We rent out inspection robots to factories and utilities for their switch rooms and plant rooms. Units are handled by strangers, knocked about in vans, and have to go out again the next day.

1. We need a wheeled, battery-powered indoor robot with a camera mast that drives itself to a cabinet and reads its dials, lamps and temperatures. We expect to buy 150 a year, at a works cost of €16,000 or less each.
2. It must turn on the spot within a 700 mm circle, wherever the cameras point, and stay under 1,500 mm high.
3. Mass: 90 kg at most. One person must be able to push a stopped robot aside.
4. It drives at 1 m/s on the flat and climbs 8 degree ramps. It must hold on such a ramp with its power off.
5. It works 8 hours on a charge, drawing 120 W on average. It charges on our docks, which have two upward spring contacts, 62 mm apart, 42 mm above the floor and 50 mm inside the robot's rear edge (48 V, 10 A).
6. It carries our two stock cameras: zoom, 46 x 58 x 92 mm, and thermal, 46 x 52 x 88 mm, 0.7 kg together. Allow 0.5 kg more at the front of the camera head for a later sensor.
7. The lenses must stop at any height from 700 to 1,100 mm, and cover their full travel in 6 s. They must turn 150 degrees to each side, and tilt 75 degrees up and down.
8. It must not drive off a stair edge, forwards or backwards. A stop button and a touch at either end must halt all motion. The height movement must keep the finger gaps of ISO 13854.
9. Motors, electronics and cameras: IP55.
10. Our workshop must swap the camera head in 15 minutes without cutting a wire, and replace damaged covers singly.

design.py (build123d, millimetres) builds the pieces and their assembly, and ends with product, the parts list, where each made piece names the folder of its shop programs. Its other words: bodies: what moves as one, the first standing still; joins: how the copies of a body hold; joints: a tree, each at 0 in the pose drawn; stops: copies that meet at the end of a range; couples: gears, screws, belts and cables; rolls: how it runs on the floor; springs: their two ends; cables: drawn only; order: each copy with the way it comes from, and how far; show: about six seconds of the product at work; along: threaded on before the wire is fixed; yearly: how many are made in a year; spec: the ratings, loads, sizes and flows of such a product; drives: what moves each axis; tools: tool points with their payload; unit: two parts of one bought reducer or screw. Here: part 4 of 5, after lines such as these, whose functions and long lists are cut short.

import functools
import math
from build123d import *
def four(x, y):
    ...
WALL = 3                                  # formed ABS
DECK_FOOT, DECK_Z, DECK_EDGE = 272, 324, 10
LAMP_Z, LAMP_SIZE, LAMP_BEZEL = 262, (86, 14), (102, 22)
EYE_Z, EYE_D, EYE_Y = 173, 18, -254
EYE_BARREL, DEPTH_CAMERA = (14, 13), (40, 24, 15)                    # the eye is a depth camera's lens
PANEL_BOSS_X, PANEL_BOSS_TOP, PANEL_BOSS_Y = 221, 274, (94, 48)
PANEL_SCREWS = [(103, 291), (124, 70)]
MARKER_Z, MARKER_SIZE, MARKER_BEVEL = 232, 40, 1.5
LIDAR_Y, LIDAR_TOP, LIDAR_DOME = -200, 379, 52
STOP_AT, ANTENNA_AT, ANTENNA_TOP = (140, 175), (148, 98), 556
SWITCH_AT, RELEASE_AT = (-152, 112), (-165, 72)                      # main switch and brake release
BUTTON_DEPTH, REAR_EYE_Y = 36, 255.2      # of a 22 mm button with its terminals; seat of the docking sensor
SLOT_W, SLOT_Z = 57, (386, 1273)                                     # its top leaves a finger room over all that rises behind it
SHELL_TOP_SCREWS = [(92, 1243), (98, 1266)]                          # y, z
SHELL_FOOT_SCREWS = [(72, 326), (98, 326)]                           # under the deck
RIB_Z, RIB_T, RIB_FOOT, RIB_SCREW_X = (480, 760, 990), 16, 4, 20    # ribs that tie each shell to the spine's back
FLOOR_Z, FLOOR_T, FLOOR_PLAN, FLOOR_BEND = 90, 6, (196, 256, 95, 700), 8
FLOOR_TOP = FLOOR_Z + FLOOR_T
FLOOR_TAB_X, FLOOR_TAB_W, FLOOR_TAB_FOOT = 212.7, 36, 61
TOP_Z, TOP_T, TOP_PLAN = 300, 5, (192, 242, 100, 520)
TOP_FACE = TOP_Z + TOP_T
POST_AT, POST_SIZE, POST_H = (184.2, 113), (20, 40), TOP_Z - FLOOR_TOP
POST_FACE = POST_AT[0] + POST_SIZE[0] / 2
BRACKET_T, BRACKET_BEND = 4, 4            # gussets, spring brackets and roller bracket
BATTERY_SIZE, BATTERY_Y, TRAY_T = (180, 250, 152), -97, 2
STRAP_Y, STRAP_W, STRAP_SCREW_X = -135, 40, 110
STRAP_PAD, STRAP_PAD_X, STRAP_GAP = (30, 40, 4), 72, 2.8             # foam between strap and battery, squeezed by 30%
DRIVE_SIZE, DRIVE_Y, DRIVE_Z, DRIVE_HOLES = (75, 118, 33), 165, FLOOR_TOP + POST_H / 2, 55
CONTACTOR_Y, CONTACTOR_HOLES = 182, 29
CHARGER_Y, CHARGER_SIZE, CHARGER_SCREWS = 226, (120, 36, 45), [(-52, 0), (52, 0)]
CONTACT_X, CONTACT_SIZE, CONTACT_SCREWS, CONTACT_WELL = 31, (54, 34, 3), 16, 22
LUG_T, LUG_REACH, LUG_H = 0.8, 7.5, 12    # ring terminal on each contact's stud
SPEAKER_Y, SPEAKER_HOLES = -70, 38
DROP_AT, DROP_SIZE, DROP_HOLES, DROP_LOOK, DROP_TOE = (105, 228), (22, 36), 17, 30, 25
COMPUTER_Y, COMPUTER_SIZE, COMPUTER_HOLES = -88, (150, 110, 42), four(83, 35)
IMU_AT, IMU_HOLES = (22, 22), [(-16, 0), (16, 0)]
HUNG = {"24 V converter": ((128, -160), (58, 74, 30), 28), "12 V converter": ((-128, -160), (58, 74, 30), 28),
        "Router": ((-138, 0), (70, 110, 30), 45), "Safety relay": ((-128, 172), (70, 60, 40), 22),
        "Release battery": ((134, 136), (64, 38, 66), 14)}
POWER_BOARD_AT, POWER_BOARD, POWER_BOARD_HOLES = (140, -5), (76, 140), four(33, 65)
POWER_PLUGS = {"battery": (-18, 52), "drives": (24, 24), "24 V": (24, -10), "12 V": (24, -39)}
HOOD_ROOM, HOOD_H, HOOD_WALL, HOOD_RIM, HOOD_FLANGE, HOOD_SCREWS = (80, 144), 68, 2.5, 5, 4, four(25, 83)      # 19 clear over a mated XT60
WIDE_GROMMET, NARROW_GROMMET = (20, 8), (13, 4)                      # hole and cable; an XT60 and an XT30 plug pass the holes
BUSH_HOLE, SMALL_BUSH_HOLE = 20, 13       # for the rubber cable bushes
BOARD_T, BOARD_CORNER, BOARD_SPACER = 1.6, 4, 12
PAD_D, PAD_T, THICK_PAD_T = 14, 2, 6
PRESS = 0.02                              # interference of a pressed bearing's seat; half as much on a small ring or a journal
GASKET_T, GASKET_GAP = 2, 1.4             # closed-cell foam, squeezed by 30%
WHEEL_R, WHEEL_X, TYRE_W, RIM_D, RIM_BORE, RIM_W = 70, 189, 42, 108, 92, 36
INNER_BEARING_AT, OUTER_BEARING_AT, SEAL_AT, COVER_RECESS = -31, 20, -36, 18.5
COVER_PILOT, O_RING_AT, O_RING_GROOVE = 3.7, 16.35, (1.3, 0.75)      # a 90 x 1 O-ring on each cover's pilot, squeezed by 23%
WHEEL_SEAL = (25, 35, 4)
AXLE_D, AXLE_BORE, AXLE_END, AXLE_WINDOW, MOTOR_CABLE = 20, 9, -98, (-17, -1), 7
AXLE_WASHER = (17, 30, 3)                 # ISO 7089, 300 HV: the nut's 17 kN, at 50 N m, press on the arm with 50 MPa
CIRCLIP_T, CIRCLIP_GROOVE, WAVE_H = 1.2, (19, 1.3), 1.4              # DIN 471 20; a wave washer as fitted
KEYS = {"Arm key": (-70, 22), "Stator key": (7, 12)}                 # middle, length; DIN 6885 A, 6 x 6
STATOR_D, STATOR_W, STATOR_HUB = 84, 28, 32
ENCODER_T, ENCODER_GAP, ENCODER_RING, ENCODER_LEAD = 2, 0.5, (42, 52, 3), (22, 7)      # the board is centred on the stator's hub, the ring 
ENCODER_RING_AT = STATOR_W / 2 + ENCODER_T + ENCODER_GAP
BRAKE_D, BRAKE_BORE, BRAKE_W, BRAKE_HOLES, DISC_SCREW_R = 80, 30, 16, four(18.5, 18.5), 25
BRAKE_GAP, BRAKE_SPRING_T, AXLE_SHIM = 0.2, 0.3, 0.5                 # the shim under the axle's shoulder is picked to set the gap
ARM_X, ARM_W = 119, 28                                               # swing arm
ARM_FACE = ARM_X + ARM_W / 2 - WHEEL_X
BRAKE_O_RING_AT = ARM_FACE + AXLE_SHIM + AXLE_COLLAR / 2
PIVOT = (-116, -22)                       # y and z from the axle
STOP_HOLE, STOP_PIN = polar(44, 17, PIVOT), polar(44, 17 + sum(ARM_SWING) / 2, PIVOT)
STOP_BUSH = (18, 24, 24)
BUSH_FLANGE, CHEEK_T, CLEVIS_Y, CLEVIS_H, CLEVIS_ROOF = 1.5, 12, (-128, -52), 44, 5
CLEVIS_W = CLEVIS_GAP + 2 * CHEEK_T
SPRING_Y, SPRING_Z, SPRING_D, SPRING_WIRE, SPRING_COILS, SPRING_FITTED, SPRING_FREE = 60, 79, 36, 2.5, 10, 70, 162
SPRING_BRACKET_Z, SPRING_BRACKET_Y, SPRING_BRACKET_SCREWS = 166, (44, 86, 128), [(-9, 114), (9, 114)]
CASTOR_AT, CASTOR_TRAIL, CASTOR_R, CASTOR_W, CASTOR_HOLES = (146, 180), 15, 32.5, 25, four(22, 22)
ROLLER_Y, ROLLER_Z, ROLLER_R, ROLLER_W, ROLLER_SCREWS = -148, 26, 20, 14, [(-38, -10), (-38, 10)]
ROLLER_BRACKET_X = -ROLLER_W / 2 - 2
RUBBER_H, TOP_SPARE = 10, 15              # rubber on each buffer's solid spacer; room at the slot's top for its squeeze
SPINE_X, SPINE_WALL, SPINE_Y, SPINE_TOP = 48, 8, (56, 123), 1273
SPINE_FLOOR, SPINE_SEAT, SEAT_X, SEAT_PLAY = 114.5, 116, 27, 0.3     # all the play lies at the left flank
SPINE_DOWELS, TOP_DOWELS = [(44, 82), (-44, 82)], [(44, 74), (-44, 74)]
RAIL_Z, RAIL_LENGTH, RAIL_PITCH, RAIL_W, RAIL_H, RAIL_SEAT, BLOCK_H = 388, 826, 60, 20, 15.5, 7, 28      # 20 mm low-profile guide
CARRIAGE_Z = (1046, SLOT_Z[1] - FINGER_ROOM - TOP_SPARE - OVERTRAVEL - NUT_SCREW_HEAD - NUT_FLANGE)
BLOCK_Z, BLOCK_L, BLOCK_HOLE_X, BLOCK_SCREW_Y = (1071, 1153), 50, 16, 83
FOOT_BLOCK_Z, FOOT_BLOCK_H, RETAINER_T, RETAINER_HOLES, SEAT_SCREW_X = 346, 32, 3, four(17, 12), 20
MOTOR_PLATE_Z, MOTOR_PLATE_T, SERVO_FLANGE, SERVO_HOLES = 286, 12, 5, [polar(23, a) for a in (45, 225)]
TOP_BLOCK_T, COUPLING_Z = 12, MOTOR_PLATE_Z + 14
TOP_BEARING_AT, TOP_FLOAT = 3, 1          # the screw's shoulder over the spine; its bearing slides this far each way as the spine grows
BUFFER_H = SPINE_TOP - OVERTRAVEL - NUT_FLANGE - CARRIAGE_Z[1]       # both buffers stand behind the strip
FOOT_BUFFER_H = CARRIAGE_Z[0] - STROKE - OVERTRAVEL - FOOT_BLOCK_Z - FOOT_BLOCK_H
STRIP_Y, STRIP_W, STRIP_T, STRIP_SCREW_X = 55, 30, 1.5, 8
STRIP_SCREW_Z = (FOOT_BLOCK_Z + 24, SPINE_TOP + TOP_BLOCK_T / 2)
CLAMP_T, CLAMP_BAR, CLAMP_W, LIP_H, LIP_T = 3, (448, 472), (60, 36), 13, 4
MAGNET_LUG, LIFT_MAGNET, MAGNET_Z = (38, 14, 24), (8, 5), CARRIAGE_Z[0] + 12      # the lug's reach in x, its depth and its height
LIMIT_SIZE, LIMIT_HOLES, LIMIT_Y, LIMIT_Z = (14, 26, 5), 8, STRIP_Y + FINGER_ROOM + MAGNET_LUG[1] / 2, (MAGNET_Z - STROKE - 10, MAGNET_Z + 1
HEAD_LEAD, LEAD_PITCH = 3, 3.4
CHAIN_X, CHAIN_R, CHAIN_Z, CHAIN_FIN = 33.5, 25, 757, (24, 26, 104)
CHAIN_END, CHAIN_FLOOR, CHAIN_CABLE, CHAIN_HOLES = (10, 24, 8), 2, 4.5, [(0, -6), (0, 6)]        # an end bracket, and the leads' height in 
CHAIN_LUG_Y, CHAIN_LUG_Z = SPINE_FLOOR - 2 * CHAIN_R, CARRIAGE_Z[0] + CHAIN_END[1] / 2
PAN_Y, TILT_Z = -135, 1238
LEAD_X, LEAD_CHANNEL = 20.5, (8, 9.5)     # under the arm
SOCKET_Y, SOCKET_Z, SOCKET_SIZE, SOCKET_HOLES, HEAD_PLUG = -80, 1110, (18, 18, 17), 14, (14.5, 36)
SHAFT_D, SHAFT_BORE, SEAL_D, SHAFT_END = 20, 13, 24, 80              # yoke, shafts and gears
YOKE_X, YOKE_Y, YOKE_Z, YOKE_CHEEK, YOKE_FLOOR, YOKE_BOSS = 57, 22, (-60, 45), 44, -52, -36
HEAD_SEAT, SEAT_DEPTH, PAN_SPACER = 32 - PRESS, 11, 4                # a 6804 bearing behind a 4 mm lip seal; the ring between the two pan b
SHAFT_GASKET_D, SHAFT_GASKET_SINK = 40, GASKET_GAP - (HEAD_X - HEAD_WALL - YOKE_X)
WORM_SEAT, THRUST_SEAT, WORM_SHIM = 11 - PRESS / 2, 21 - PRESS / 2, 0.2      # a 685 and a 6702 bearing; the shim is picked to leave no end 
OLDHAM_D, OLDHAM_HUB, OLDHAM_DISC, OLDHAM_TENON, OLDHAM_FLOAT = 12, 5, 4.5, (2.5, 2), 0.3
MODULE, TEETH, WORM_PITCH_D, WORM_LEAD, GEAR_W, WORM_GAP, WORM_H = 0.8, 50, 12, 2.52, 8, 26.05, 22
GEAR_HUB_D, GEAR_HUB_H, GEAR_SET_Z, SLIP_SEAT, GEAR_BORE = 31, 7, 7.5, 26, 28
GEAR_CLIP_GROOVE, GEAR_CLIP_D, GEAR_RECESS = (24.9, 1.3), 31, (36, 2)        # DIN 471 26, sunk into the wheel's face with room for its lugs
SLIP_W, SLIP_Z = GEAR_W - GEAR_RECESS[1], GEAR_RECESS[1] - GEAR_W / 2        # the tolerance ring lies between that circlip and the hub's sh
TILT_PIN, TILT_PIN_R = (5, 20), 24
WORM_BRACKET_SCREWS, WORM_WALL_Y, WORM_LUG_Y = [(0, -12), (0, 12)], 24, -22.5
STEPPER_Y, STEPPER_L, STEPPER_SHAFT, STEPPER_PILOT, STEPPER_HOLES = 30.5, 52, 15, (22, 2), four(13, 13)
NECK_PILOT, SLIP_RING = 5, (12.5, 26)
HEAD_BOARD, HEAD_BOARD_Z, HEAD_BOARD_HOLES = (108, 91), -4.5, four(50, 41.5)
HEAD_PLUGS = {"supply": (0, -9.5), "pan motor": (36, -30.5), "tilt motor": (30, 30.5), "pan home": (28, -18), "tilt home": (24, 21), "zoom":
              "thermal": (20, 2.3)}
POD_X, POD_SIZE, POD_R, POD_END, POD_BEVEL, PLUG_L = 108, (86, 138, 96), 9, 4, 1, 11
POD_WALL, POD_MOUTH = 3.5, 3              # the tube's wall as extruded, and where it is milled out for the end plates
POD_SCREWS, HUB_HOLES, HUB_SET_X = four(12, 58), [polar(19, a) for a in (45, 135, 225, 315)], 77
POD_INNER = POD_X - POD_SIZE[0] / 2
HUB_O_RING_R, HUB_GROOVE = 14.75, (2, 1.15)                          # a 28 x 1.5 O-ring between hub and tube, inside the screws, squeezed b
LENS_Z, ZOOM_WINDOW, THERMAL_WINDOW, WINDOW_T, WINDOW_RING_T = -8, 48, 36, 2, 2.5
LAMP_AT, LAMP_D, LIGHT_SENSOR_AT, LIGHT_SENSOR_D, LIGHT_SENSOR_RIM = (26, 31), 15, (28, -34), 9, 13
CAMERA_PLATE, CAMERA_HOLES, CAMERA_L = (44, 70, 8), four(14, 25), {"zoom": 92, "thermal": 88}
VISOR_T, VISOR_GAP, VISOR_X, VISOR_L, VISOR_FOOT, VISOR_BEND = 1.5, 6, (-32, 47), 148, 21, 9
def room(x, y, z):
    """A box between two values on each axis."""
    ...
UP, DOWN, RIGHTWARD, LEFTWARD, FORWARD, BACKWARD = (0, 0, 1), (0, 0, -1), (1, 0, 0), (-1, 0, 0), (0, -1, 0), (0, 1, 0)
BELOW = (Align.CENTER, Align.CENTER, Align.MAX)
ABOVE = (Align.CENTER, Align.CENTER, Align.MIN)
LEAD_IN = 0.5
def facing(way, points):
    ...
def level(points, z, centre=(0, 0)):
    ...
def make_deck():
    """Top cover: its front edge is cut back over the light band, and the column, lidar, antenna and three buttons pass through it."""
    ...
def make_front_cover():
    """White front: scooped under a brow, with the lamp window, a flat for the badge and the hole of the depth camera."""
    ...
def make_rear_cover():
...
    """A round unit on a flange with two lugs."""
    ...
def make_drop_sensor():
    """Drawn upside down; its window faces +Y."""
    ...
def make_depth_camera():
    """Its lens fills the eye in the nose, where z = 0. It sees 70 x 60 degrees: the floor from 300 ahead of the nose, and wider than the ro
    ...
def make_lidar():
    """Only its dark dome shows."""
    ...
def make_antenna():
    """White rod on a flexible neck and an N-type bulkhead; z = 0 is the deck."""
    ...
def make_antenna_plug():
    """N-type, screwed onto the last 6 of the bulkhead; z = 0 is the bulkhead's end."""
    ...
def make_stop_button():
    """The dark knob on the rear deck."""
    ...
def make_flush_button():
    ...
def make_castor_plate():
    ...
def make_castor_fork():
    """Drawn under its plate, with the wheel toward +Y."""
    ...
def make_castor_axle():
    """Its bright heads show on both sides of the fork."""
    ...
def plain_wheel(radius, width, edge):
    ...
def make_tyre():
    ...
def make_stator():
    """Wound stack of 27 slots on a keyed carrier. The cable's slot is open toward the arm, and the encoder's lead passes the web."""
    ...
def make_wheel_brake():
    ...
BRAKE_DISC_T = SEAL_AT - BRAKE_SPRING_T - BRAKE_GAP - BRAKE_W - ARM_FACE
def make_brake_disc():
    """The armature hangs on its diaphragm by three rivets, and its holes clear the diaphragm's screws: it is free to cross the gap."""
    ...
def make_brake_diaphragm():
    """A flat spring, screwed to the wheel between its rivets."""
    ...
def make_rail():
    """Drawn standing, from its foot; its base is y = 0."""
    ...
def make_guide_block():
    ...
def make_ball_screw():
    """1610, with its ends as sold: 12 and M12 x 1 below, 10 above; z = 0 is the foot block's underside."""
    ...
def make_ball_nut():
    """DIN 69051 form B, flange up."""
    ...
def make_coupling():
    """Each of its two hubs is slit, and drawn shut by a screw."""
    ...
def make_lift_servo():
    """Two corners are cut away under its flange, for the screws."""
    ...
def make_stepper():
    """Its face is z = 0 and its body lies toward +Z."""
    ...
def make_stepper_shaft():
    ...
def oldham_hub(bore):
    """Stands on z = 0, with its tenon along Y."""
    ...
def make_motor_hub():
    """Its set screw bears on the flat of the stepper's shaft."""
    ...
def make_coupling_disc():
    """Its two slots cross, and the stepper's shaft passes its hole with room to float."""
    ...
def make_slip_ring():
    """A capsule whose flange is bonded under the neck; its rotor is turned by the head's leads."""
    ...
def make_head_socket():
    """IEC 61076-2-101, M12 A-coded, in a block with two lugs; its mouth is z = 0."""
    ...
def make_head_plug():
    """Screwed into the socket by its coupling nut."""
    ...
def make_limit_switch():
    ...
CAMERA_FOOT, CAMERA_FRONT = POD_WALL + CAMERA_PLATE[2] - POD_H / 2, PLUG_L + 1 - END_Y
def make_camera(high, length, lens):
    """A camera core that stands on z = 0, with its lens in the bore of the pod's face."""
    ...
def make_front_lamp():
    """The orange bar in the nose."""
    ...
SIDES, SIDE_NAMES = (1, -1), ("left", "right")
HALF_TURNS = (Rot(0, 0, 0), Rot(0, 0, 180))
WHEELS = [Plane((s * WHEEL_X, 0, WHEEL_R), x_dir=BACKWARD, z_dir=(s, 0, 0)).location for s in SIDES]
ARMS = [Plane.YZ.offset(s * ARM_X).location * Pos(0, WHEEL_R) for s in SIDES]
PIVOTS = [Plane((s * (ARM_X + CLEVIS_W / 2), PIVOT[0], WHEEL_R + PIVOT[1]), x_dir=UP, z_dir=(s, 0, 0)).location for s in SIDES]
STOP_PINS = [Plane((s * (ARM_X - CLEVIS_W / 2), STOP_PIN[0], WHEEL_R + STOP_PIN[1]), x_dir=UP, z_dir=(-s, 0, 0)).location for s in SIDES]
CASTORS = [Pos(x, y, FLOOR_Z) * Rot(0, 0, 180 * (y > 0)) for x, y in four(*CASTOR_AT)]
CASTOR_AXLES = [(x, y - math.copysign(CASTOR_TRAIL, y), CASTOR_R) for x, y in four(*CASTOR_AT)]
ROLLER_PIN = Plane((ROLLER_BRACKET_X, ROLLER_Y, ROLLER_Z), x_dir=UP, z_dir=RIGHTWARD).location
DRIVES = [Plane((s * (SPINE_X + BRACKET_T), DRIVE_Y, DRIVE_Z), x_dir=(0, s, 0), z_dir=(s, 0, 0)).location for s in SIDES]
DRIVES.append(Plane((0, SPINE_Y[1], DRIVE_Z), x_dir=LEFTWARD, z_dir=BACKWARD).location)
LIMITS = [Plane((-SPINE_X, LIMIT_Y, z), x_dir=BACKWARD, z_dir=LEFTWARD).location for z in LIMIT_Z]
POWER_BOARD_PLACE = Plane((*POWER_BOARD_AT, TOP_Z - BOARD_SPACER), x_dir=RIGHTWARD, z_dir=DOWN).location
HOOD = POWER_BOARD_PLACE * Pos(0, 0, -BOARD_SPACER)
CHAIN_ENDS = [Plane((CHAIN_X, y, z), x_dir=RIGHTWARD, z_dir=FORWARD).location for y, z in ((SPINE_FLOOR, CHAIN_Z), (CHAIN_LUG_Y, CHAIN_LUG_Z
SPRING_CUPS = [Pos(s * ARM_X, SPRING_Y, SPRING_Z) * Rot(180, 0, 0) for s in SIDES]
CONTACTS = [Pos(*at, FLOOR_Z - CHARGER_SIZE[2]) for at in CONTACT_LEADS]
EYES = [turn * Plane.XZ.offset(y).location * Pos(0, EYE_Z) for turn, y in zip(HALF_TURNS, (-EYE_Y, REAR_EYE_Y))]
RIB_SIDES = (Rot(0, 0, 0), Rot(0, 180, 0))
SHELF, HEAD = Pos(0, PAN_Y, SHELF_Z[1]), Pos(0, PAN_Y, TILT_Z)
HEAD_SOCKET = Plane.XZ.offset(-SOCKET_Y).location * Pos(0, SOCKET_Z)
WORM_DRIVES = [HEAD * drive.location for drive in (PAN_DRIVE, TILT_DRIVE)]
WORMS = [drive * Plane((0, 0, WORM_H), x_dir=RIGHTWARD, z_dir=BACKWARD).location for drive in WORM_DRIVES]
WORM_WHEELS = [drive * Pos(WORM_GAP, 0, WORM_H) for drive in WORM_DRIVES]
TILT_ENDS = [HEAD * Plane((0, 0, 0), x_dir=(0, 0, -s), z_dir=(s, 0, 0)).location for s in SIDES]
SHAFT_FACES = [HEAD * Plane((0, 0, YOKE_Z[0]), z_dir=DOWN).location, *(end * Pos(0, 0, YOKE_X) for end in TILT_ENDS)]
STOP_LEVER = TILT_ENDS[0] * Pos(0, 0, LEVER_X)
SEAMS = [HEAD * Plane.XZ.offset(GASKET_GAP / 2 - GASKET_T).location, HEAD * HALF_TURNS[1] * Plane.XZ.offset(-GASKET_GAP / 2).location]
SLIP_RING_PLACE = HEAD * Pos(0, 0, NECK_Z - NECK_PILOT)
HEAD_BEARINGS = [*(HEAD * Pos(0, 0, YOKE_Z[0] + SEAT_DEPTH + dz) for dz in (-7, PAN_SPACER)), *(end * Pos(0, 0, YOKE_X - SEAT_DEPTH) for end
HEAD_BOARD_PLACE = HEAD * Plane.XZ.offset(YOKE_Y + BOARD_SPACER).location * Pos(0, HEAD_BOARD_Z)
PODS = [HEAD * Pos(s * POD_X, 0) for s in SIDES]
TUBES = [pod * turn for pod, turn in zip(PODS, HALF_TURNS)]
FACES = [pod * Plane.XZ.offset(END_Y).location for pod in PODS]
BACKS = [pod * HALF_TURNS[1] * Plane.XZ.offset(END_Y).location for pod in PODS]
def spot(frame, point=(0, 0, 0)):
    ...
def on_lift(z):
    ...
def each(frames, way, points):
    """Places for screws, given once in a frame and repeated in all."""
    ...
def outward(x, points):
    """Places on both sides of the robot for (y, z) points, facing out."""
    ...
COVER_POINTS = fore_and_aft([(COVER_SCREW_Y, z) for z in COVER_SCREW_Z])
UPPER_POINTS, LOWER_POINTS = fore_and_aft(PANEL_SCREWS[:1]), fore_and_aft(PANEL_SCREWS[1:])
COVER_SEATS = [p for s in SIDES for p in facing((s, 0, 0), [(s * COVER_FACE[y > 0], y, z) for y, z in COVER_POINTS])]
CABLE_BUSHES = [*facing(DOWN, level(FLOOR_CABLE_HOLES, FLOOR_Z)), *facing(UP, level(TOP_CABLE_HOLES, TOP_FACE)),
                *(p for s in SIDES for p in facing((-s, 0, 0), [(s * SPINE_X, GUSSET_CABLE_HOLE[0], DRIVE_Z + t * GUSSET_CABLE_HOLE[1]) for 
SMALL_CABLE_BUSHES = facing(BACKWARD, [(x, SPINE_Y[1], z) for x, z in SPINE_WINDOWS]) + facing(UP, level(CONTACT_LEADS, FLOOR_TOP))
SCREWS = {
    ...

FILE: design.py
    "Pod screw": ("ISO10642 M3x8", each(PODS, DOWN, level(POD_SCREWS, -POD_H / 2))),
    "Visor screw": ("ISO7380 M3x16", each(PODS, UP, level(POD_SCREWS, POD_H / 2 + VISOR_GAP + VISOR_T))),
}


# ================================================================ wiring
def run(d, body, *corners):
    """Stops along straight legs through the corners, each bent at a little over three diameters."""
    points = [Vector(*p) for p in corners]
    ways = [(b - a).normalized() for a, b in zip(points, points[1:])]
    stops = [(points[0], ways[0])]
    for corner, before, after in zip(points[1:], ways, ways[1:]):
        reach = 3.1 * d * math.tan(math.radians(before.get_angle(after)) / 2)
        stops += [(corner - before * reach, before), (corner + after * reach, after)]
    stops.append((points[-1], ways[-1]))
    stops = [stop for stop, last in zip(stops, [None, *stops]) if last is None or (stop[0] - last[0]).length > 1.5]
    return [[body, [round(v, 1) for v in at], [round(v, 3) for v in way]] for at, way in stops]


def cable(d, colour, *legs):
    """Each leg is a body and the corners on it; between two legs the cable is free to move."""
    return {"d": d, "finish": colour + " rubber", "through": [stop for body, *corners in legs for stop in run(d, body, *corners)]}


def fixed(d, colour, *corners):
    return cable(d, colour, ("base", *corners))


def from_board(plug, z):
    """Down from a plug of the power board to a height."""
    x, y, top = spot(POWER_BOARD_PLACE, (*POWER_PLUGS[plug], BOARD_T))
    return (x, y, top), (x, y, z)


def in_head(*corners):
    return [spot(HEAD, p) for p in corners]


def from_head_board(plug, y):
    """Back from a plug of the head board as far as y."""
    x, z = HEAD_PLUGS[plug]
    return [(x, v, z + HEAD_BOARD_Z) for v in (-YOKE_Y - BOARD_SPACER, y)]


def wheel_cables(k):
    """A wheel's feed, motor cable, encoder lead, brake lead and control cable, and one charging lead."""
    s, arm = SIDES[k], f"{SIDE_NAMES[k]} arm"
    side = lambda *corners: [(s * x, y, z) for x, y, z in corners]
    lug, low, high, turn, port = CHARGER_Y + LUG_REACH, 140 + 6 * k, 184 + 6 * k, 160 + 6 * k, -8 - 12 * k
    return [fixed(8, "red", *side((17, 190, 126), (121, 190, 126), (121, 190, 230), (95, 190, 230))),
            cable(MOTOR_CABLE, "black", (arm, *side((191, 28, 70), (178, -1, 70), (150, 0, 70), (90, 0, 70))),
                  ("base", *side((66, 20, 70), (66, 42, 70), (66, 42, 116), (66, 140, 116), (66, 140, 139)))),
            cable(2, "grey", (arm, *(spot(WHEELS[k], p) for p in ((*ENCODER_LEAD, STATOR_W / 2), (*ENCODER_LEAD, 2), (15, 5, 2))))),
            cable(3, "black", (arm, *side((133, 0, 106), (120, 0, 106), (120, 0, 118))),
                  ("base", *side((112, 0, 165), (95, 0, 165), (95, 125, 165), (85, 125, 165)))),
            fixed(4, "green", *side((70, 190, 257), (70, 190, 270), (20, 190, 270), (20, 148, 270), (20, 148, 257))),
            fixed(4, "red" if k else "black", *side((CONTACT_X, lug, 57), (CONTACT_X, lug, 65), (CONTACT_X, CHARGER_Y, 82), (CONTACT_X, CHARGER_Y, low)),
                  (130, CHARGER_Y, low), (130, turn, low), (130, turn, high), (130, port, high), (90, port, high))]


def drop_leads():
    """One bus lead runs from the computer to all four drop sensors in turn, under the floor plate."""
    (x, y), r, z = DROP_AT, DROP_SIZE[0] / 2, FLOOR_Z - 12
    return [fixed(3, "grey", (x, r - y, z), (x, -190, z), (72, -150, 82), (72, 44, 82), (72, 44, 258), (68, -8, 258), (68, -8, 334), (68, -33, 334)),
            fixed(3, "grey", (x - r, -y, z), (r - x, -y, z)),
            fixed(3, "grey", (-x, r - y, z), (-x, -195, z), (-54, -180, z), (-54, 180, z), (-x, 195, z), (-x, y - r, z)),
            fixed(3, "grey", (r - x, y, z), (-72, y, z), (-72, 198, z), (72, 198, z), (72, y, z), (x - r, y, z))]


def camera_lead(plug, way):
    """It lies loosely three quarters round the tilt shaft, which is its slack for the tilt, and dives through the window; `way` is its pod's side.

    Its plug goes into the camera's back, before the pod's back is fitted.
    """
    (x, y, z), _ = from_head_board(plug, 0)
    stop = lambda body, along, y, z, heading: [body, spot(HEAD, (x + way * along, y, z)), [round(v, 3) for v in Vector(heading).normalized()]]
    turn = [stop("head", 0, y, z, BACKWARD), stop("head", 0, 0, way * 16, BACKWARD), stop("pods", 0, 16, 0, (0, 0, -way)),
            stop("pods", 1, 0, -way * 16, (0.1 * way, -1, 0)),
            stop("pods", 5, -12, -way * 9, (0.5 * way, -0.35, 0.8 * way)), stop("pods", 15, -11.5, -way * 1.5, (0.9 * way, 0.4, 0.15 * way)),
            stop("pods", 24, -4, -way * 0.5, (0.75 * way, 0.66, 0)), stop("pods", 36, 0, 0, (way, 0, 0))]
    beside, back = way * (SHAFT_END + 3.2), CAMERA_FRONT + CAMERA_L[plug]
    tail = run(3, "pods", *in_head((way * 60, 0, 0), (beside, 0, 0), (beside, 57, 0), (way * (POD_X - 5), 57, 0), (way * (POD_X - 5), back, 0)))
    return {"d": 3, "finish": "blue rubber", "through": turn + tail}


def in_chain(k, z):
    """On the middle line of the head's leads through an end of the drag chain."""
    return (*spot(CHAIN_ENDS[k], (0, 0, CHAIN_CABLE))[:2], z)


CHAIN_MOUTHS = [in_chain(k, z - CHAIN_END[1] / 2) for k, z in enumerate((CHAIN_Z, CHAIN_LUG_Z))]
LIMIT_LEADS = [spot(limit, (0, LIMIT_SIZE[1] / 2, LIMIT_SIZE[2] / 2)) for limit in LIMITS]


def head_lead(s):
    """One of the two high-flex leads from the router, through the drag chain and the shelf arm, to the head's socket."""
    off, back = s * LEAD_PITCH / 2, SOCKET_Y + SOCKET_SIZE[1]
    abreast = lambda *corners: [(x + off, y, z) for x, y, z in corners]
    to_spine = [(-125, 55, 284 + 4 * s), (-125, 100, 284 + 4 * s), (-80, 100, 284 + off), (-80, 150, 275 + off), (-80, 190, 275 + off)]
    return cable(HEAD_LEAD, "black",
                 ("base", *to_spine, *abreast((27, 190, 275 + off), (27, 136, 275 + off), (27, 136, 400), (0, 135, 455), (0, 135, 780), (33, 135, 815),
                                              (33, 135, 850), (33, 104, 850), (CHAIN_X, 104, 825), in_chain(0, 785), CHAIN_MOUTHS[0])),
                 ("carriage", *abreast(CHAIN_MOUTHS[1], in_chain(1, 1083), (LEAD_X, 62.5, 1107), (LEAD_X, 62.5, 1131), (LEAD_X, 33, 1131), (LEAD_X, 7, 1113),
                                       (LEAD_X, -12, SOCKET_Z), (0, -42, SOCKET_Z), (0, back, SOCKET_Z))))


# Supply rails:
#   48 V, 40 A: battery -> power board; the main switch opens the pack's output. The charging contacts go straight to the pack's own charge port
#   (10 A), which wakes the dock; the pack reports its charge, its temperature and the dock's contact to the computer by CAN.
#   48 V, 25 A fuse: power board -> contactor -> three servo drives, all in 2 x 2.5 mm2. A hub motor takes 5 A, and 15 at its peak, in 3 x 1 mm2.
#   24 V, 5 A: converter (5 A fuse) -> safety relay, and by way of the router the head's board and cameras.
#   24 V, switched by the safety relay: contactor coil, the drives' STO inputs and brake supplies, and the head's two motors.
#   12 V, 8 A: converter (5 A fuse) -> computer and router; the computer feeds lidar, inertial unit, depth camera, drop sensors, lamps and speaker.
# Loads and inputs:
#   Hub motors and their encoders: a hybrid cable from each wheel's drive through the axle. Wheel brakes: the drives' brake outputs.
#   Lift servo, its brake and encoder: a hybrid cable from the third drive, which also reads both limit switches.
#   One control cable runs from drive to drive with CAN, STO and the brakes' supply. The rear range sensor, for docking, is on the router's RS-485.
#   Stop button and both bumper strips: the safety relay's inputs. It opens the switched rail, so all five drives go dead and the three brakes
#   fall in. It watches the contactor's mirror contact, and precharges the drives before it closes.
#   Brake release: while it is held, the relay feeds the two wheel brakes and nothing else, also with the stop button down. The robot shuts
#   itself off with a tenth of its charge left, so that it can still be pushed away. With a dead pack the relay feeds the two brakes from the
#   release battery, which it charges from the 24 V rail while the robot is on.
#   Head: two leads of five cores (an Ethernet pair and a return in each; 24 V and switched 24 V in one, RS-485 in the other) end in a socket under
#   the shelf. The slip ring's own lead plugs into it, so the head comes off with nothing cut. The head board drives both steppers (1.5 A), reads both
#   home sensors, and gives each camera 24 V and one pair. The zoom camera works the fill lamps and the light sensor.
# Each cable has all the cores of its load, and fixed ones are tied to the frame every 100; cores and ties aren't drawn
CABLES = [
    fixed(8, "red", *from_board("battery", 200), (90, -57, 200)),
    fixed(8, "red", *from_board("drives", 200), (95, -29, 200), (95, 238, 200), (8, 238, 200), (8, 188, 200), (8, 188, 151)),
    fixed(8, "red", (-6, 192, 151), (-6, 192, 230), (-6, 166, 230)),
    *wheel_cables(0), *wheel_cables(1),
    fixed(6, "black", (10, 140, 139), (10, 140, 118), (10, 78, 118), (10, 78, 151)),
    fixed(4, "red", *from_board("24 V", 214), (136, -3, 214), (136, -145, 214), (136, -145, 270)),
    fixed(4, "red", *from_board("12 V", 214), (-96, 34, 214), (-96, -100, 214), (-128, -100, 214), (-128, -100, 288), (-128, -123, 288)),
    fixed(4, "yellow", (-99, -160, 285), (-60, -160, 285), (-60, -8, 285), (-60, -8, 325), (-60, -33, 325)),
    fixed(4, "yellow", (-150, -123, 285), (-150, -55, 285)),
    fixed(4, "orange", (99, -180, 275), (-90, -180, 275), (-90, 90, 275), (-140, 90, 275), (-140, 142, 275)),
    fixed(4, "orange", (99, -170, 280), (-80, -170, 280), (-80, -30, 280), (-103, -30, 280)),
    fixed(4, "orange", (-120, 165, 260), (-120, 165, 230), (-95, 165, 230)),
    fixed(3, "orange", (-112, 142, 292), (-112, 55, 292)),
    fixed(3, "orange", (-100, 177, 260), (-100, 177, 212), (-100, 226, 212), (-14, 226, 212), (-14, 180, 212), (-14, 180, 151)),
    fixed(5, "blue", (-67, -33, 335), (-67, 0, 335), (-67, 0, 281), (-103, 0, 281)),
    fixed(5, "blue", (-75, -100, 316), (-137, -100, 316), (-137, LIDAR_Y, 316), (-30, LIDAR_Y, 316)),
    fixed(3, "grey", (-42, -33, 314), (-42, IMU_AT[1], 314), (0, IMU_AT[1], 314)),
    fixed(3, "green", (65, -33, 325), (65, -2, 325), (65, -2, 275), (65, 150, 275), (65, 150, 257)),
    fixed(3, "green", (-58, -1, 250), (-58, -1, 338), (-58, -33, 338)),
    fixed(4, "black", (-103, 42, 282), (91, 42, 282), (91, ANTENNA_AT[1], 270), (*ANTENNA_AT, 270), (*ANTENNA_AT, 284)),
    fixed(4, "yellow", (-110, 202, 268), (-110, 228, 268), (104, 228, 268), (104, STOP_AT[1], 268), (*STOP_AT, 268), (*STOP_AT, DECK_Z - BUTTON_DEPTH)),
    fixed(3, "yellow", (*RELEASE_AT, DECK_Z - BUTTON_DEPTH), (*RELEASE_AT, 268), (-158, 125, 268), (-158, 142, 268)),
    fixed(3, "red", (-130, 202, 276), (-130, 222, 276), (118, 222, 276), (118, 155, 276)),
    fixed(3, "yellow", (80, -261, 72), (80, -116, 72), (-72, -116, 72), (-72, -90, 72), (-72, -60, 84), (-72, 44, 84), (-72, 44, 231), (-140, 44, 231),
          (-140, 165, 231), (-140, 165, 260)),
    fixed(3, "yellow", (-80, 261, 72), (-80, 90, 72), (-60, 90, 72), (-60, 44, 72), (-60, 44, 240), (-148, 44, 240), (-148, 180, 240), (-148, 180, 260)),
    fixed(3, "grey", (*SWITCH_AT, DECK_Z - BUTTON_DEPTH), (*SWITCH_AT, 222), (SWITCH_AT[0], 0, 222), (-90, 0, 222)),
    fixed(3, "grey", (60, -33, 318), (60, -6, 318), (60, -6, 267), (60, 40, 267), (60, 40, 79), (60, -70, 79), (33, -70, 79)),
    fixed(3, "grey", (47, -143, 316), (47, -190, 316), (47, -190, 262), (25, -190, 262), (25, -241, 262)),
    fixed(3, "grey", (52, -143, 320), (52, -196, 320), (52, -196, 286), (52, -222, 286), (52, -236, 295), (52, -247, 295)),
    fixed(3, "grey", (57, -143, 316), (57, -186, 316), (57, -186, 270), (57, -233, 270), (57, -233, EYE_Z), (DEPTH_CAMERA[0] / 2, -233, EYE_Z)),
    fixed(3, "grey", (-7, 236, EYE_Z), (-110, 236, EYE_Z), (-110, 236, 200), (-110, 20, 200), (-110, 20, 270)),
    *drop_leads(),
    fixed(3, "grey", LIMIT_LEADS[0], (-51, LIMIT_Y, 390), (-53, 130, 372), (-30, 132, 345), (-30, 132, 257)),
    fixed(3, "grey", LIMIT_LEADS[1], (-51, LIMIT_Y, 1041), (-50.5, 112, 1031), (-40, 126.5, 1023), (-6.5, 126.5, 1011), (-6.5, 126.5, 455), (-25, 137, 420),
          (-25, 137, 257)),
    *(head_lead(s) for s in SIDES),
    cable(4, "black", ("carriage", spot(HEAD_SOCKET, (0, 0, HEAD_PLUG[1])), (0, PAN_Y, SOCKET_Z), spot(SLIP_RING_PLACE, (0, 0, -1.5)))),
    {"d": 8, "finish": "black plastic", "through": [["base", list(CHAIN_MOUTHS[0]), list(DOWN)], ["carriage", list(CHAIN_MOUTHS[1]), list(UP)]]},
    cable(4, "black", ("head", spot(SLIP_RING_PLACE, (0, 0, SLIP_RING[1] + 5)), *in_head(*reversed(from_head_board("supply", 0))))),
    cable(3, "black", ("head", *in_head(*from_head_board("pan motor", 50), (-8.6, 50, -35)))),
    cable(3, "black", ("head", *in_head(*from_head_board("tilt motor", 50), (-4.5, 50, 26)))),
    cable(2, "grey", ("head", *in_head(*from_head_board("pan home", 20), (-9.1, 20, -22.5)))),
    cable(2, "grey", ("head", *in_head(*from_head_board("tilt home", 20), (-4, 20, 16.5), (-8, 20, 12), (-12.5, 20, 12)))),
    camera_lead("zoom", 1), camera_lead("thermal", -1),

    *(cable(2, "grey", ("pods", *in_head((POD_X + s * 26, -55, 31), (POD_X + s * 26, -35, 31), (POD_X + s * 12, -35, 31),
                                         (POD_X + s * 12, -35, 21.5)))) for s in SIDES),
    cable(1.5, "grey", ("pods", *in_head((POD_X + 28, -55, -34), (POD_X + 28, -42, -34), (POD_X + 23, -42, -34)))),
]


# ================================================================ assembly
def screws(name):
    size, places = SCREWS[name]
    return [place * make_screw(size) for place in places]


def placed(places, piece):
    return [place * piece for place in places]


M12_PLUG, M8_PLUG = (15, 45), (10, 32)    # IEC 61076-2: diameter and length


def with_plugs(place, unit, plug=None):
    """Sets a bought unit in its place, with a keyed plug in a socket wherever a lead ends on it."""
    ends = [(lead["d"], place.inverse() * Plane(lead["through"][k][1], z_dir=Vector(*lead["through"][k][2]) * s).location) for lead in CABLES for k,
            s in ((0, 1), (-1, -1))]
    with BuildPart() as plugged:
        add(unit)
        for d, mouth in (end for end in ends if unit.distance_to(end[1].position) < 1):
            width, length = plug or (d + 4, 7)
            with Locations(mouth * Pos(0, 0, -2)):
                Cylinder(width / 2, length + 2, align=ABOVE)
                Box(width / 2 + 1, 1.5, 7, align=(Align.MIN, Align.CENTER, Align.MIN))
    return place * plugged.part


def along(frames, z):
    return [frame * Pos(0, 0, z) for frame in frames]


if __name__ == "__main__":
    seat_z, deck_pad_x = SPRING_Z + SPRING_FITTED, panel_x(PANEL_SCREWS[0][1]) - WALL - THICK_PAD_T
    bush = turned((6.02, -BUSH_FLANGE), (10, -BUSH_FLANGE), (10, 0), (8.015, 0), (8.015, 12), (6.02, 12))
    assembly = Compound(children=[
        Pos(0, 0, FLOOR_Z) * make_floor_plate(),  # Floor plate-1
        Pos(0, 0, TOP_Z) * make_top_plate(),  # Top plate-1
        *placed([Pos(x, y, FLOOR_TOP) * HALF_TURNS[x < 0] for x, y in four(*POST_AT)], make_post()),  # Post
        *placed([Pos(s * SPINE_X, 0, DRIVE_Z) * Rot(0, 90 - 90 * s, 0) for s in SIDES], make_gusset()),  # Gusset
        Pos(0, BATTERY_Y, FLOOR_TOP) * make_battery_tray(),  # Battery tray-1
        with_plugs(Pos(0, BATTERY_Y, FLOOR_TOP + TRAY_T), case(BATTERY_SIZE)),  # Battery-1
        Pos(0, STRAP_Y, FLOOR_TOP + TRAY_T) * make_battery_strap(),  # Battery strap-1
        *placed([Pos(s * STRAP_PAD_X, STRAP_Y, FLOOR_TOP + TRAY_T + BATTERY_SIZE[2] + STRAP_GAP) for s in SIDES], Box(*STRAP_PAD, align=BELOW)),  # Battery pad
        Pos(0, CHARGER_Y, FLOOR_Z) * make_charging_block(),  # Charging block-1
        *placed([contact * Rot(180, 0, 0) for contact in CONTACTS], make_charging_contact()),  # Charging contact
        *placed(CONTACTS, make_contact_lug()),  # Contact lug
        *placed(along(CONTACTS, LUG_T), make_nut(4, 7, 3.2)),  # Contact nut
        *placed(DROPS, make_drop_sensor()),  # Drop sensor
        *placed(CASTORS, make_castor_plate()),  # Castor plate
        *placed(CASTORS, make_castor_fork()),  # Castor fork
        *placed(facing(RIGHTWARD, CASTOR_AXLES), plain_wheel(CASTOR_R, CASTOR_W, 8)),  # Castor wheel
        *placed(facing(RIGHTWARD, CASTOR_AXLES), make_castor_axle()),  # Castor axle
        Pos(0, ROLLER_Y, FLOOR_Z) * make_roller_bracket(),  # Roller bracket-1
        ROLLER_PIN * make_roller_pin(),  # Roller pin-1
        ROLLER_PIN * Pos(0, 0, -ROLLER_BRACKET_X) * plain_wheel(ROLLER_R, ROLLER_W, 4),  # Nose roller-1
        ROLLER_PIN * Pos(0, 0, ROLLER_W + 2.25) * make_clip(6, 12, 0.7),  # Roller clip-1
        ROLLER_PIN * Pos(0, 0, -BRACKET_T) * Rot(180, 0, 0) * make_nut(6, 10, 7),  # Roller nut-1

        *placed([Pos(s * ARM_X, 0, FLOOR_Z) for s in SIDES], make_clevis()),  # Clevis
        *placed(ARMS, make_swing_arm()),  # Swing arm
        *placed([arm * Pos(*PIVOT) * Rot(turn, 0, 0) * Pos(0, 0, -ARM_W / 2) for arm in ARMS for turn in (0, 180)], bush),  # Pivot bush
        *placed([arm * Pos(*STOP_HOLE, -STOP_BUSH[2] / 2) for arm in ARMS], ring(*STOP_BUSH)),  # Stop bush
        *placed(PIVOTS, make_pivot_pin()),  # Pivot pin
        *placed(along(PIVOTS, -CLEVIS_W - 1.32), make_clip(9, 18.5, 1.1)),  # Pivot clip
        *placed(STOP_PINS, make_stop_pin()),  # Stop pin
        *placed(along(STOP_PINS, -CLEVIS_W - 0.95), make_clip(6, 12, 0.7)),  # Stop clip
        *placed(SPRING_CUPS, make_spring_cup()),  # Spring cup
        *placed([Pos(s * ARM_X, SPRING_Y, SPRING_Z) for s in SIDES], make_spring()),  # Spring
        *placed([Pos(s * ARM_X, SPRING_Y, seat_z) for s in SIDES], make_spring_seat()),  # Spring seat
        *placed([Pos(s * ARM_X, 0, FLOOR_TOP) for s in SIDES], make_spring_bracket()),  # Spring bracket
        *placed([Pos(s * ARM_X, SPRING_Y, SPRING_BRACKET_Z + dz) for s in SIDES for dz in (-6.8, BRACKET_T)], make_nut(8, 13, 6.8)),  # Spring nut

        *placed(WHEELS, make_axle()),  # Axle
        *placed(along(WHEELS, KEYS["Arm key"][0]), make_key(KEYS["Arm key"][1])),  # Arm key
        *placed(along(WHEELS, KEYS["Stator key"][0]), make_key(KEYS["Stator key"][1])),  # Stator key
        *placed(along(WHEELS, ARM_FACE - ARM_W - AXLE_WASHER[2]), ring(*AXLE_WASHER)),  # Axle washer
        *placed(along(WHEELS, ARM_FACE - ARM_W - AXLE_WASHER[2] - 8), make_nut(16, 24, 8)),  # Axle nut
        *placed(along(WHEELS, ARM_FACE), ring(AXLE_D + 0.1, 28, AXLE_SHIM)),  # Axle shim
        *placed(each(WHEELS, DOWN, [(0, 0, AXLE_END)]), make_cable_bush(AXLE_BORE, MOTOR_CABLE)),  # Axle grommet
        *placed(along(WHEELS, STATOR_W / 2), make_circlip()),  # Stator circlip
        *placed(along(WHEELS, OUTER_BEARING_AT - WAVE_H), make_wave_washer(17.2, 21)),  # Wheel wave washer
        *placed([place for wheel in WHEELS for s in SIDES for place in along([wheel], s * O_RING_AT)], Torus(RIM_BORE / 2 - 0.5, 0.5)),  # Rim O-ring
        *placed(WHEELS, make_stator()),  # Wheel stator
        *placed(along(WHEELS, -STATOR_W / 2), ring(STATOR_D + 1, RIM_BORE - 0.06, STATOR_W)),  # Wheel rotor
        *placed(WHEELS, make_rim()),  # Rim
        *placed(WHEELS, make_tyre()),  # Tyre
        *placed(WHEELS, make_hub_disc()),  # Hub disc
        *placed(WHEELS, make_inner_cover()),  # Inner cover
        *placed(along(WHEELS, INNER_BEARING_AT), inner_ring("6004")),  # Inner wheel bearing inner ring
        *placed(along(WHEELS, INNER_BEARING_AT), outer_ring("6004")),  # Inner wheel bearing outer ring
        *placed(along(WHEELS, OUTER_BEARING_AT), inner_ring("6903")),  # Outer wheel bearing inner ring
        *placed(along(WHEELS, OUTER_BEARING_AT), outer_ring("6903")),  # Outer wheel bearing outer ring
        *placed(along(WHEELS, INNER_BEARING_AT + 12), make_bore_clip()),  # Bearing circlip
        *placed(along(WHEELS, SEAL_AT + LEAD_IN), ring(*WHEEL_SEAL)),  # Wheel seal
        *placed(along(WHEELS, STATOR_W / 2), ring(STATOR_HUB + 0.1, 54, ENCODER_T)),  # Wheel encoder
        *placed(along(WHEELS, ENCODER_RING_AT), ring(*ENCODER_RING)),  # Encoder ring
        *placed(along(WHEELS, ARM_FACE), make_wheel_brake()),  # Wheel brake
        *placed(along(WHEELS, ARM_FACE), make_v_ring()),  # Brake V-ring
        *placed(along(WHEELS, BRAKE_O_RING_AT), Torus(BRAKE_BORE / 2 - 1, 1)),  # Brake O-ring
        *placed(along(WHEELS, SEAL_AT - BRAKE_SPRING_T - BRAKE_DISC_T), make_brake_disc()),  # Brake disc
        *placed(along(WHEELS, SEAL_AT - BRAKE_SPRING_T), make_brake_diaphragm()),  # Brake diaphragm

        *placed(DRIVES, make_servo_drive()),  # Servo drive
        with_plugs(Pos(0, CONTACTOR_Y, FLOOR_TOP), on_lugs(38, 55, CONTACTOR_HOLES)),  # Contactor-1
        Pos(0, SPEAKER_Y, FLOOR_Z) * Rot(180, 0, 0) * on_lugs(66, 24, SPEAKER_HOLES),  # Speaker-1
        with_plugs(Pos(0, COMPUTER_Y, TOP_FACE), make_computer()),  # Computer-1
        with_plugs(Pos(0, LIDAR_Y, TOP_FACE), make_lidar(), M12_PLUG),  # Lidar-1
        with_plugs(Pos(*IMU_AT, TOP_FACE), case((44, 34, 18), IMU_HOLES, 3), M8_PLUG),  # Inertial unit-1
        with_plugs(Pos(*HUNG["24 V converter"][0], TOP_Z) * Rot(180, 0, 0), make_hung_unit("24 V converter")),  # 24 V converter-1
        with_plugs(Pos(*HUNG["12 V converter"][0], TOP_Z) * Rot(180, 0, 0), make_hung_unit("12 V converter")),  # 12 V converter-1
        with_plugs(Pos(*HUNG["Router"][0], TOP_Z) * Rot(180, 0, 0), make_hung_unit("Router")),  # Router-1
        with_plugs(Pos(*HUNG["Safety relay"][0], TOP_Z) * Rot(180, 0, 0), make_hung_unit("Safety relay")),  # Safety relay-1
        with_plugs(Pos(*HUNG["Release battery"][0], TOP_Z) * Rot(180, 0, 0), make_hung_unit("Release battery")),  # Release battery-1
        POWER_BOARD_PLACE * make_power_board(),  # Power board-1
        *placed(each([POWER_BOARD_PLACE], DOWN, level(POWER_BOARD_HOLES, 0)) + each([HEAD_BOARD_PLACE], DOWN, level(HEAD_BOARD_HOLES, 0)), ring(3.2, 6, BOARD_SPACER)),  # Board spacer
        HOOD * make_hood(),  # Hood-1
        HOOD * Pos(0, 0, GASKET_GAP - GASKET_T) * make_hood_gasket(),  # Hood gasket-1
        *placed(each([HOOD], UP, level(HOOD_GROMMETS[WIDE_GROMMET], HOOD_H)), make_cable_bush(*WIDE_GROMMET)),  # Wide grommet
        *placed(each([HOOD], UP, level(HOOD_GROMMETS[NARROW_GROMMET], HOOD_H)), make_cable_bush(*NARROW_GROMMET)),  # Narrow grommet
        *placed(CABLE_BUSHES, make_cable_bush(BUSH_HOLE)),  # Cable bush
        *placed(SMALL_CABLE_BUSHES, make_cable_bush(SMALL_BUSH_HOLE)),  # Small cable bush

        Pos(0, 0, FLOOR_TOP) * make_spine(),  # Spine-1
        *placed([Pos(x, y, FLOOR_Z + 1) for x, y in SPINE_DOWELS], make_dowel(4, 12)),  # Spine dowel
        Pos(0, SPINE_SEAT, RAIL_Z) * make_rail(),  # Rail-1
        *placed([Pos(0, SPINE_SEAT, z) for z in BLOCK_Z], make_guide_block()),  # Guide block
        on_lift(CARRIAGE_Z[1]) * make_carriage(),  # Carriage-1
        on_lift(CARRIAGE_Z[1]) * make_ball_nut(),  # Ball nut-1
        on_lift(FOOT_BLOCK_Z) * make_ball_screw(),  # Ball screw-1
        on_lift(FOOT_BLOCK_Z) * make_foot_block(),  # Foot block-1
        *placed([on_lift(FOOT_BLOCK_Z + dz) for dz in (0, 8)], inner_ring("7001")),  # Thrust bearing inner ring
        *placed([on_lift(FOOT_BLOCK_Z + dz) for dz in (0, 8)], outer_ring("7001")),  # Thrust bearing outer ring
        on_lift(FOOT_BLOCK_Z - RETAINER_T) * make_bearing_retainer(),  # Bearing retainer-1
        on_lift(FOOT_BLOCK_Z - 2) * ring(12.1, 16.5, 2),  # Screw washer-1
        on_lift(FOOT_BLOCK_Z - 8) * make_nut(12, 18, 6),  # Screw nut-1
        on_lift(COUPLING_Z) * make_coupling(),  # Coupling-1
        on_lift(MOTOR_PLATE_Z) * make_motor_plate(),  # Motor plate-1
        on_lift(MOTOR_PLATE_Z) * make_lift_servo(),  # Lift servo-1
        on_lift(MOTOR_PLATE_Z - 19) * make_dowel(8, 44),  # Lift servo shaft-1
        on_lift(SPINE_TOP) * make_top_block(),  # Top block-1
        *placed([Pos(x, y, SPINE_TOP - 7) for x, y in TOP_DOWELS], make_dowel(4, 16)),  # Top dowel
        on_lift(SPINE_TOP + TOP_BEARING_AT) * inner_ring("6000"),  # Top bearing inner ring-1
        on_lift(SPINE_TOP + TOP_BEARING_AT) * outer_ring("6000"),  # Top bearing outer ring-1
        on_lift(SPINE_TOP - BUFFER_H + RUBBER_H) * make_top_spacer(),  # Top spacer-1
        on_lift(SPINE_TOP - BUFFER_H) * ring(18, 27, RUBBER_H),  # Buffer-1
        on_lift(FOOT_BLOCK_Z + FOOT_BLOCK_H) * make_foot_spacer(),  # Foot spacer-1
        on_lift(FOOT_BLOCK_Z + FOOT_BLOCK_H + FOOT_BUFFER_H - RUBBER_H) * ring(18, 29, RUBBER_H),  # Foot buffer-1
        *placed(LIMITS, make_limit_switch()),  # Limit switch
        Plane((-MAGNET_LUG[0], LIMIT_Y, MAGNET_Z), z_dir=RIGHTWARD).location * make_dowel(*LIFT_MAGNET),  # Lift magnet-1
        *placed(CHAIN_ENDS, make_chain_end()),  # Chain end
        Plane.XZ.offset(-STRIP_Y - STRIP_T).location * Pos(0, STRIP_SCREW_Z[0]) * make_cover_strip(),  # Cover strip-1
        Plane.XZ.offset(-STRIP_Y).location * Pos(0, STRIP_SCREW_Z[0]) * make_strip_clamp(),  # Strip clamp-1
        Plane.XZ.offset(CLAMP_T - STRIP_Y).location * Pos(0, SLOT_Z[0] + 0.7 + LIP_H / 2) * make_slot_lip(),  # Slot lip-1

        Location() * make_column_shell_left(),  # Left column shell-1
        Location() * make_column_shell_right(),  # Right column shell-1
        *placed(outward(SPINE_X, SHELL_TOP_SCREWS), make_short_boss()),  # Short boss
        *placed(outward(SPINE_X, SHELL_FOOT_SCREWS), make_long_boss()),  # Long boss
        *placed(outward(column_half, SHELL_FOOT_SCREWS), ring(4.2, 10, PAD_T)),  # Shell washer
        *placed([Pos(0, 0, RIB_Z[0]) * side for side in RIB_SIDES], make_lower_rib()),  # Lower rib
        *placed([Pos(0, 0, RIB_Z[1]) * side for side in RIB_SIDES], make_middle_rib()),  # Middle rib
        *placed([Pos(0, 0, RIB_Z[2]) * side for side in RIB_SIDES], make_upper_rib()),  # Upper rib
        Location() * make_deck(),  # Deck-1
        Location() * make_front_cover(),  # Front cover-1
        HALF_TURNS[1] * make_rear_cover(),  # Rear cover-1
        *placed(HALF_TURNS, make_skirt()),  # Skirt
        *placed(HALF_TURNS, make_bumper()),  # Bumper
        *placed([Pos(*centre, FLOOR_TOP) * Rot(0, 0, a) for centre, a in skirt_block_places()], make_skirt_block()),  # Skirt block
        *placed(HALF_TURNS, make_side_panel()),  # Side panel
        *placed([turn * Plane.YZ.offset(PANEL_BOSS_X).location * Pos(0, MARKER_Z) for turn in HALF_TURNS], make_side_marker()),  # Side marker
        *placed(outward(POST_FACE, COVER_POINTS + UPPER_POINTS), ring(4.2, PAD_D, PAD_T)),  # Post pad
        *placed(outward(FLOOR_TAB_X, LOWER_POINTS), ring(4.2, PAD_D, PAD_T)),  # Tab pad
        *placed(COVER_SEATS, ring(4.2, 10, PAD_T)),  # Sealing washer
        *placed(outward(deck_pad_x, UPPER_POINTS), ring(4.2, 12, THICK_PAD_T)),  # Panel pad
        Location() * make_light_band(),  # Light band-1
        Location() * make_light_strip(),  # Light strip-1
        Location() * make_lidar_collar(),  # Lidar collar-1
        Location() * make_lamp_bezel(),  # Lamp bezel-1
        Plane.XZ.offset(241).location * Pos(0, LAMP_Z) * make_front_lamp(),  # Front lamp-1
        *placed(EYES, make_sensor_bezel()),  # Sensor bezel
        with_plugs(EYES[0], make_depth_camera()),  # Depth camera-1
        EYES[1] * turned((0, -26), (7, -26), (7, 1), (0, 1)),  # Range sensor-1
        Pos(*ANTENNA_AT, DECK_Z) * make_antenna(),  # Antenna-1
        Pos(*ANTENNA_AT, DECK_Z - WALL - 4) * make_nut(16, 19, 4),  # Antenna nut-1
        Pos(*ANTENNA_AT, DECK_Z - 14) * make_antenna_plug(),  # Antenna plug-1
        Pos(*STOP_AT, DECK_Z) * make_stop_button(),  # Stop button-1
        Pos(*SWITCH_AT, DECK_Z) * make_flush_button(),  # Main switch-1
        Pos(*RELEASE_AT, DECK_Z) * make_flush_button(),  # Brake release-1
        *placed([Pos(*at, DECK_Z - WALL - 4) for at in (STOP_AT, SWITCH_AT, RELEASE_AT)], make_nut(22, 26, 4)),  # Button nut

        SHELF * make_shelf_arm(),  # Shelf arm-1
        SHELF * make_shelf_plate(),  # Shelf plate-1
        SHELF * make_shelf_cover(),  # Shelf cover-1
        HEAD_SOCKET * make_head_socket(),  # Head socket-1
        HEAD_SOCKET * make_head_plug(),  # Head plug-1
        SHELF * make_pedestal(),  # Pedestal-1
        HEAD * make_neck(),  # Neck-1
        HEAD * make_yoke(),  # Yoke-1
        SLIP_RING_PLACE * make_slip_ring(),  # Slip ring-1
        SLIP_RING_PLACE * Pos(0, 0, 8.05) * make_dowel(6, SLIP_RING[1] - 3),  # Slip ring rotor-1
        HEAD * Pos(0, 0, YOKE_Z[0] + SEAT_DEPTH) * make_bearing_spacer(),  # Bearing spacer-1

        HEAD * Pos(0, 0, PAN_CLIP_Z) * Rot(180, 0, 90) * make_wave_washer(20.2, 23.6),  # Neck wave washer-1
        HEAD * Pos(0, 0, PAN_CLIP_Z) * make_circlip(),  # Neck circlip-1
        *placed(HEAD_BEARINGS, inner_ring("6804")),  # Head bearing inner ring
        *placed(HEAD_BEARINGS, outer_ring("6804")),  # Head bearing outer ring
        *placed(along(SHAFT_FACES, -4), ring(SEAL_D, 32, 4)),  # Head seal
        *placed(along(SHAFT_FACES, -SHAFT_GASKET_SINK), ring(33, SHAFT_GASKET_D - 1, GASKET_T)),  # Shaft gasket
        *placed(WORM_DRIVES, make_worm_bracket()),  # Worm bracket
        *placed(WORM_DRIVES, make_mesh_pin()),  # Mesh pin
        *placed(along(WORMS, STEPPER_Y), make_stepper()),  # Stepper
        *placed(along(WORMS, STEPPER_Y), make_stepper_shaft()),  # Stepper shaft
        *placed(WORMS, make_worm()),  # Worm
        *placed([cup * Rot(0, 0, 90) for cup in along(WORMS, CUP_FLOOR)], oldham_hub(6)),  # Worm hub
        *placed(along(WORMS, CUP_FLOOR + OLDHAM_HUB), make_coupling_disc()),  # Coupling disc
        *placed([end * Rot(0, 180, 0) for end in along(WORMS, WORM_END)], make_motor_hub()),  # Motor hub
        *placed(along(WORMS, WORM_LUG_Y - 5), inner_ring("685")),  # Worm bearing inner ring
        *placed(along(WORMS, WORM_LUG_Y - 5), outer_ring("685")),  # Worm bearing outer ring
        *placed(along(WORMS, WORM_COLLAR), inner_ring("6702")),  # Worm thrust bearing inner ring
        *placed(along(WORMS, WORM_COLLAR), outer_ring("6702")),  # Worm thrust bearing outer ring
        *placed(along(WORMS, STEPPER_Y - STEPPER_PILOT[1] - WORM_SHIM), ring(19, 21.9, WORM_SHIM)),  # Worm shim
        *placed(WORM_WHEELS, make_worm_wheel()),  # Worm wheel
        *placed(along(WORM_WHEELS, SLIP_Z), ring(SLIP_SEAT - PRESS, GEAR_BORE + PRESS, SLIP_W)),  # Tolerance ring
        *placed(along(WORM_WHEELS, SLIP_Z - CIRCLIP_T), make_circlip(GEAR_CLIP_GROOVE[0], GEAR_CLIP_D)),  # Gear circlip
        *placed(WORM_WHEELS, make_gear_hub()),  # Gear hub
        *placed(along(each(WORM_WHEELS, MAGNET_WAY, [MAGNET_AT]), -5.2), make_dowel(3, 5)),  # Home magnet
        *placed([drive * Pos(14, WORM_WALL_Y, WORM_H + 5) for drive in WORM_DRIVES], room((-3, 3), (-9, 0), (0, 4.5))),  # Home sensor
        TILT_ENDS[0] * make_tilt_shaft(),  # Tilt shaft-1
        STOP_LEVER * make_stop_lever(),  # Stop lever-1
        *placed(each([HEAD], LEFTWARD, [(YOKE_X, y, z) for y, z in TILT_PINS]), make_dowel(*TILT_PIN)),  # Tilt pin
        HEAD_BOARD_PLACE * make_head_board(),  # Head board-1
        HEAD * make_head_front(),  # Head front-1
        HEAD * make_head_rear(),  # Head rear-1
        SEAMS[0] * make_top_gasket(),  # Top gasket-1
        *placed(SEAMS, make_corner_gasket()),  # Corner gasket

        *placed(TUBES, make_pod_tube()),  # Pod tube
        *placed(TILT_ENDS, make_pod_hub()),  # Pod hub
        *placed(along(TILT_ENDS, POD_INNER + POD_WALL + HUB_GROOVE[1] - 0.75), Torus(HUB_O_RING_R, 0.75)),  # Hub O-ring
        FACES[0] * make_zoom_face(),  # Zoom face-1
        FACES[1] * make_thermal_face(),  # Thermal face-1
        *placed(BACKS, make_pod_back()),  # Pod back
        *placed(along(FACES + BACKS, -GASKET_T), make_pod_gasket()),  # Pod gasket
        *placed(along(PODS, POD_WALL - POD_H / 2), make_camera_plate()),  # Camera plate
        with_plugs(PODS[0] * Pos(0, 0, CAMERA_FOOT), make_camera(58, CAMERA_L["zoom"], 42)),  # Zoom camera-1
        with_plugs(PODS[1] * Pos(0, 0, CAMERA_FOOT), make_camera(52, CAMERA_L["thermal"], 30)),  # Thermal camera-1
        FACES[0] * Pos(0, LENS_Z, POD_END - LEAD_IN) * Cylinder(ZOOM_WINDOW / 2, WINDOW_T, align=BELOW),  # Zoom window-1
        FACES[1] * Pos(0, LENS_Z, POD_END - WINDOW_RING_T) * Cylinder(THERMAL_WINDOW / 2, WINDOW_T, align=BELOW),  # Thermal window-1
        FACES[1] * Pos(0, LENS_Z, POD_END - WINDOW_RING_T) * make_window_ring(),  # Window ring-1
        *placed(each(FACES[:1], UP, level(both_sides([LAMP_AT]), POD_END)), Cylinder(LAMP_D / 2, 14, align=BELOW)),  # Fill lamp
        FACES[0] * Pos(*LIGHT_SENSOR_AT, POD_END) * Cylinder(LIGHT_SENSOR_D / 2, 14, align=BELOW),  # Light sensor-1
        FACES[0] * Pos(*LIGHT_SENSOR_AT, POD_END) * ring(LIGHT_SENSOR_D - 2, LIGHT_SENSOR_RIM, 0.8),  # Light sensor rim-1
        *placed(TUBES, make_visor()),  # Visor
        *placed(each(PODS, UP, level(POD_SCREWS, POD_H / 2)), ring(3.2, 7, VISOR_GAP)),  # Visor spacer

        *screws("Castor screw"),  # Castor screw
        *screws("Roller bracket screw"),  # Roller bracket screw
        *screws("Clevis screw"),  # Clevis screw
        *screws("Charging block screw"),  # Charging block screw
        *screws("Contact screw"),  # Contact screw
        *screws("Contact stud"),  # Contact stud
        *screws("Drop sensor screw"),  # Drop sensor screw
        *screws("Speaker screw"),  # Speaker screw
        *screws("Contactor screw"),  # Contactor screw
        *screws("Disc screw"),  # Disc screw
        *screws("Inner cover screw"),  # Inner cover screw
        *screws("Brake disc screw"),  # Brake disc screw
        *screws("Brake screw"),  # Brake screw
        *screws("Spring cup screw"),  # Spring cup screw
        *screws("Spring bracket screw"),  # Spring bracket screw
        *screws("Rail screw"),  # Rail screw
        *screws("Carriage screw"),  # Carriage screw
        *screws("Ball nut screw"),  # Ball nut screw
        *screws("Retainer screw"),  # Retainer screw
        *screws("Foot block screw"),  # Foot block screw
        *screws("Motor plate screw"),  # Motor plate screw
        *screws("Servo screw"),  # Servo screw
        *screws("Coupling screw"),  # Coupling screw
        *screws("Top block screw"),  # Top block screw
        *screws("Limit switch screw"),  # Limit switch screw
        *screws("Chain screw"),  # Chain screw
        *screws("Strip screw"),  # Strip screw
        *screws("Clamp screw"),  # Clamp screw
        *screws("Gusset web screw"),  # Gusset web screw
        *screws("Gusset foot screw"),  # Gusset foot screw
        *screws("Gusset top screw"),  # Gusset top screw
        *screws("Drive screw"),  # Drive screw
        *screws("Strap screw"),  # Strap screw
        *screws("Post foot screw"),  # Post foot screw
        *screws("Post top screw"),  # Post top screw
        *screws("Unit screw"),  # Unit screw
        *screws("Computer screw"),  # Computer screw
        *screws("Sensor screw"),  # Sensor screw
        *screws("Power board screw"),  # Power board screw
        *screws("Hood screw"),  # Hood screw
        *screws("Shell top screw"),  # Shell top screw
        *screws("Shell foot screw"),  # Shell foot screw
        *screws("Rib screw"),  # Rib screw
        *screws("Cover screw"),  # Cover screw
        *screws("Skirt screw"),  # Skirt screw
        *screws("Upper panel screw"),  # Upper panel screw
        *screws("Lower panel screw"),  # Lower panel screw
        *screws("Shelf arm screw"),  # Shelf arm screw
        *screws("Socket screw"),  # Socket screw
        *screws("Shelf screw"),  # Shelf screw
        *screws("Pedestal screw"),  # Pedestal screw
        *screws("Shelf cover screw"),  # Shelf cover screw
        *screws("Neck screw"),  # Neck screw
        *screws("Wheel set screw"),  # Wheel set screw
        *screws("Lever set screw"),  # Lever set screw
        *screws("Worm set screw"),  # Worm set screw
        *screws("Stepper screw"),  # Stepper screw
        *screws("Worm bracket screw"),  # Worm bracket screw
        *screws("Head board screw"),  # Head board screw
        *screws("Head cover screw"),  # Head cover screw
        *screws("Hub screw"),  # Hub screw
        *screws("Hub set screw"),  # Hub set screw
        *screws("Camera screw"),  # Camera screw
        *screws("Pod screw"),  # Pod screw
        *screws("Visor screw"),  # Visor screw
    ])


# ================================================================ product
def n(name, *numbers):
    """Names of copies: the first, or those that are numbered."""
    return [f"{name}-{k}" for k in numbers or (1,)]
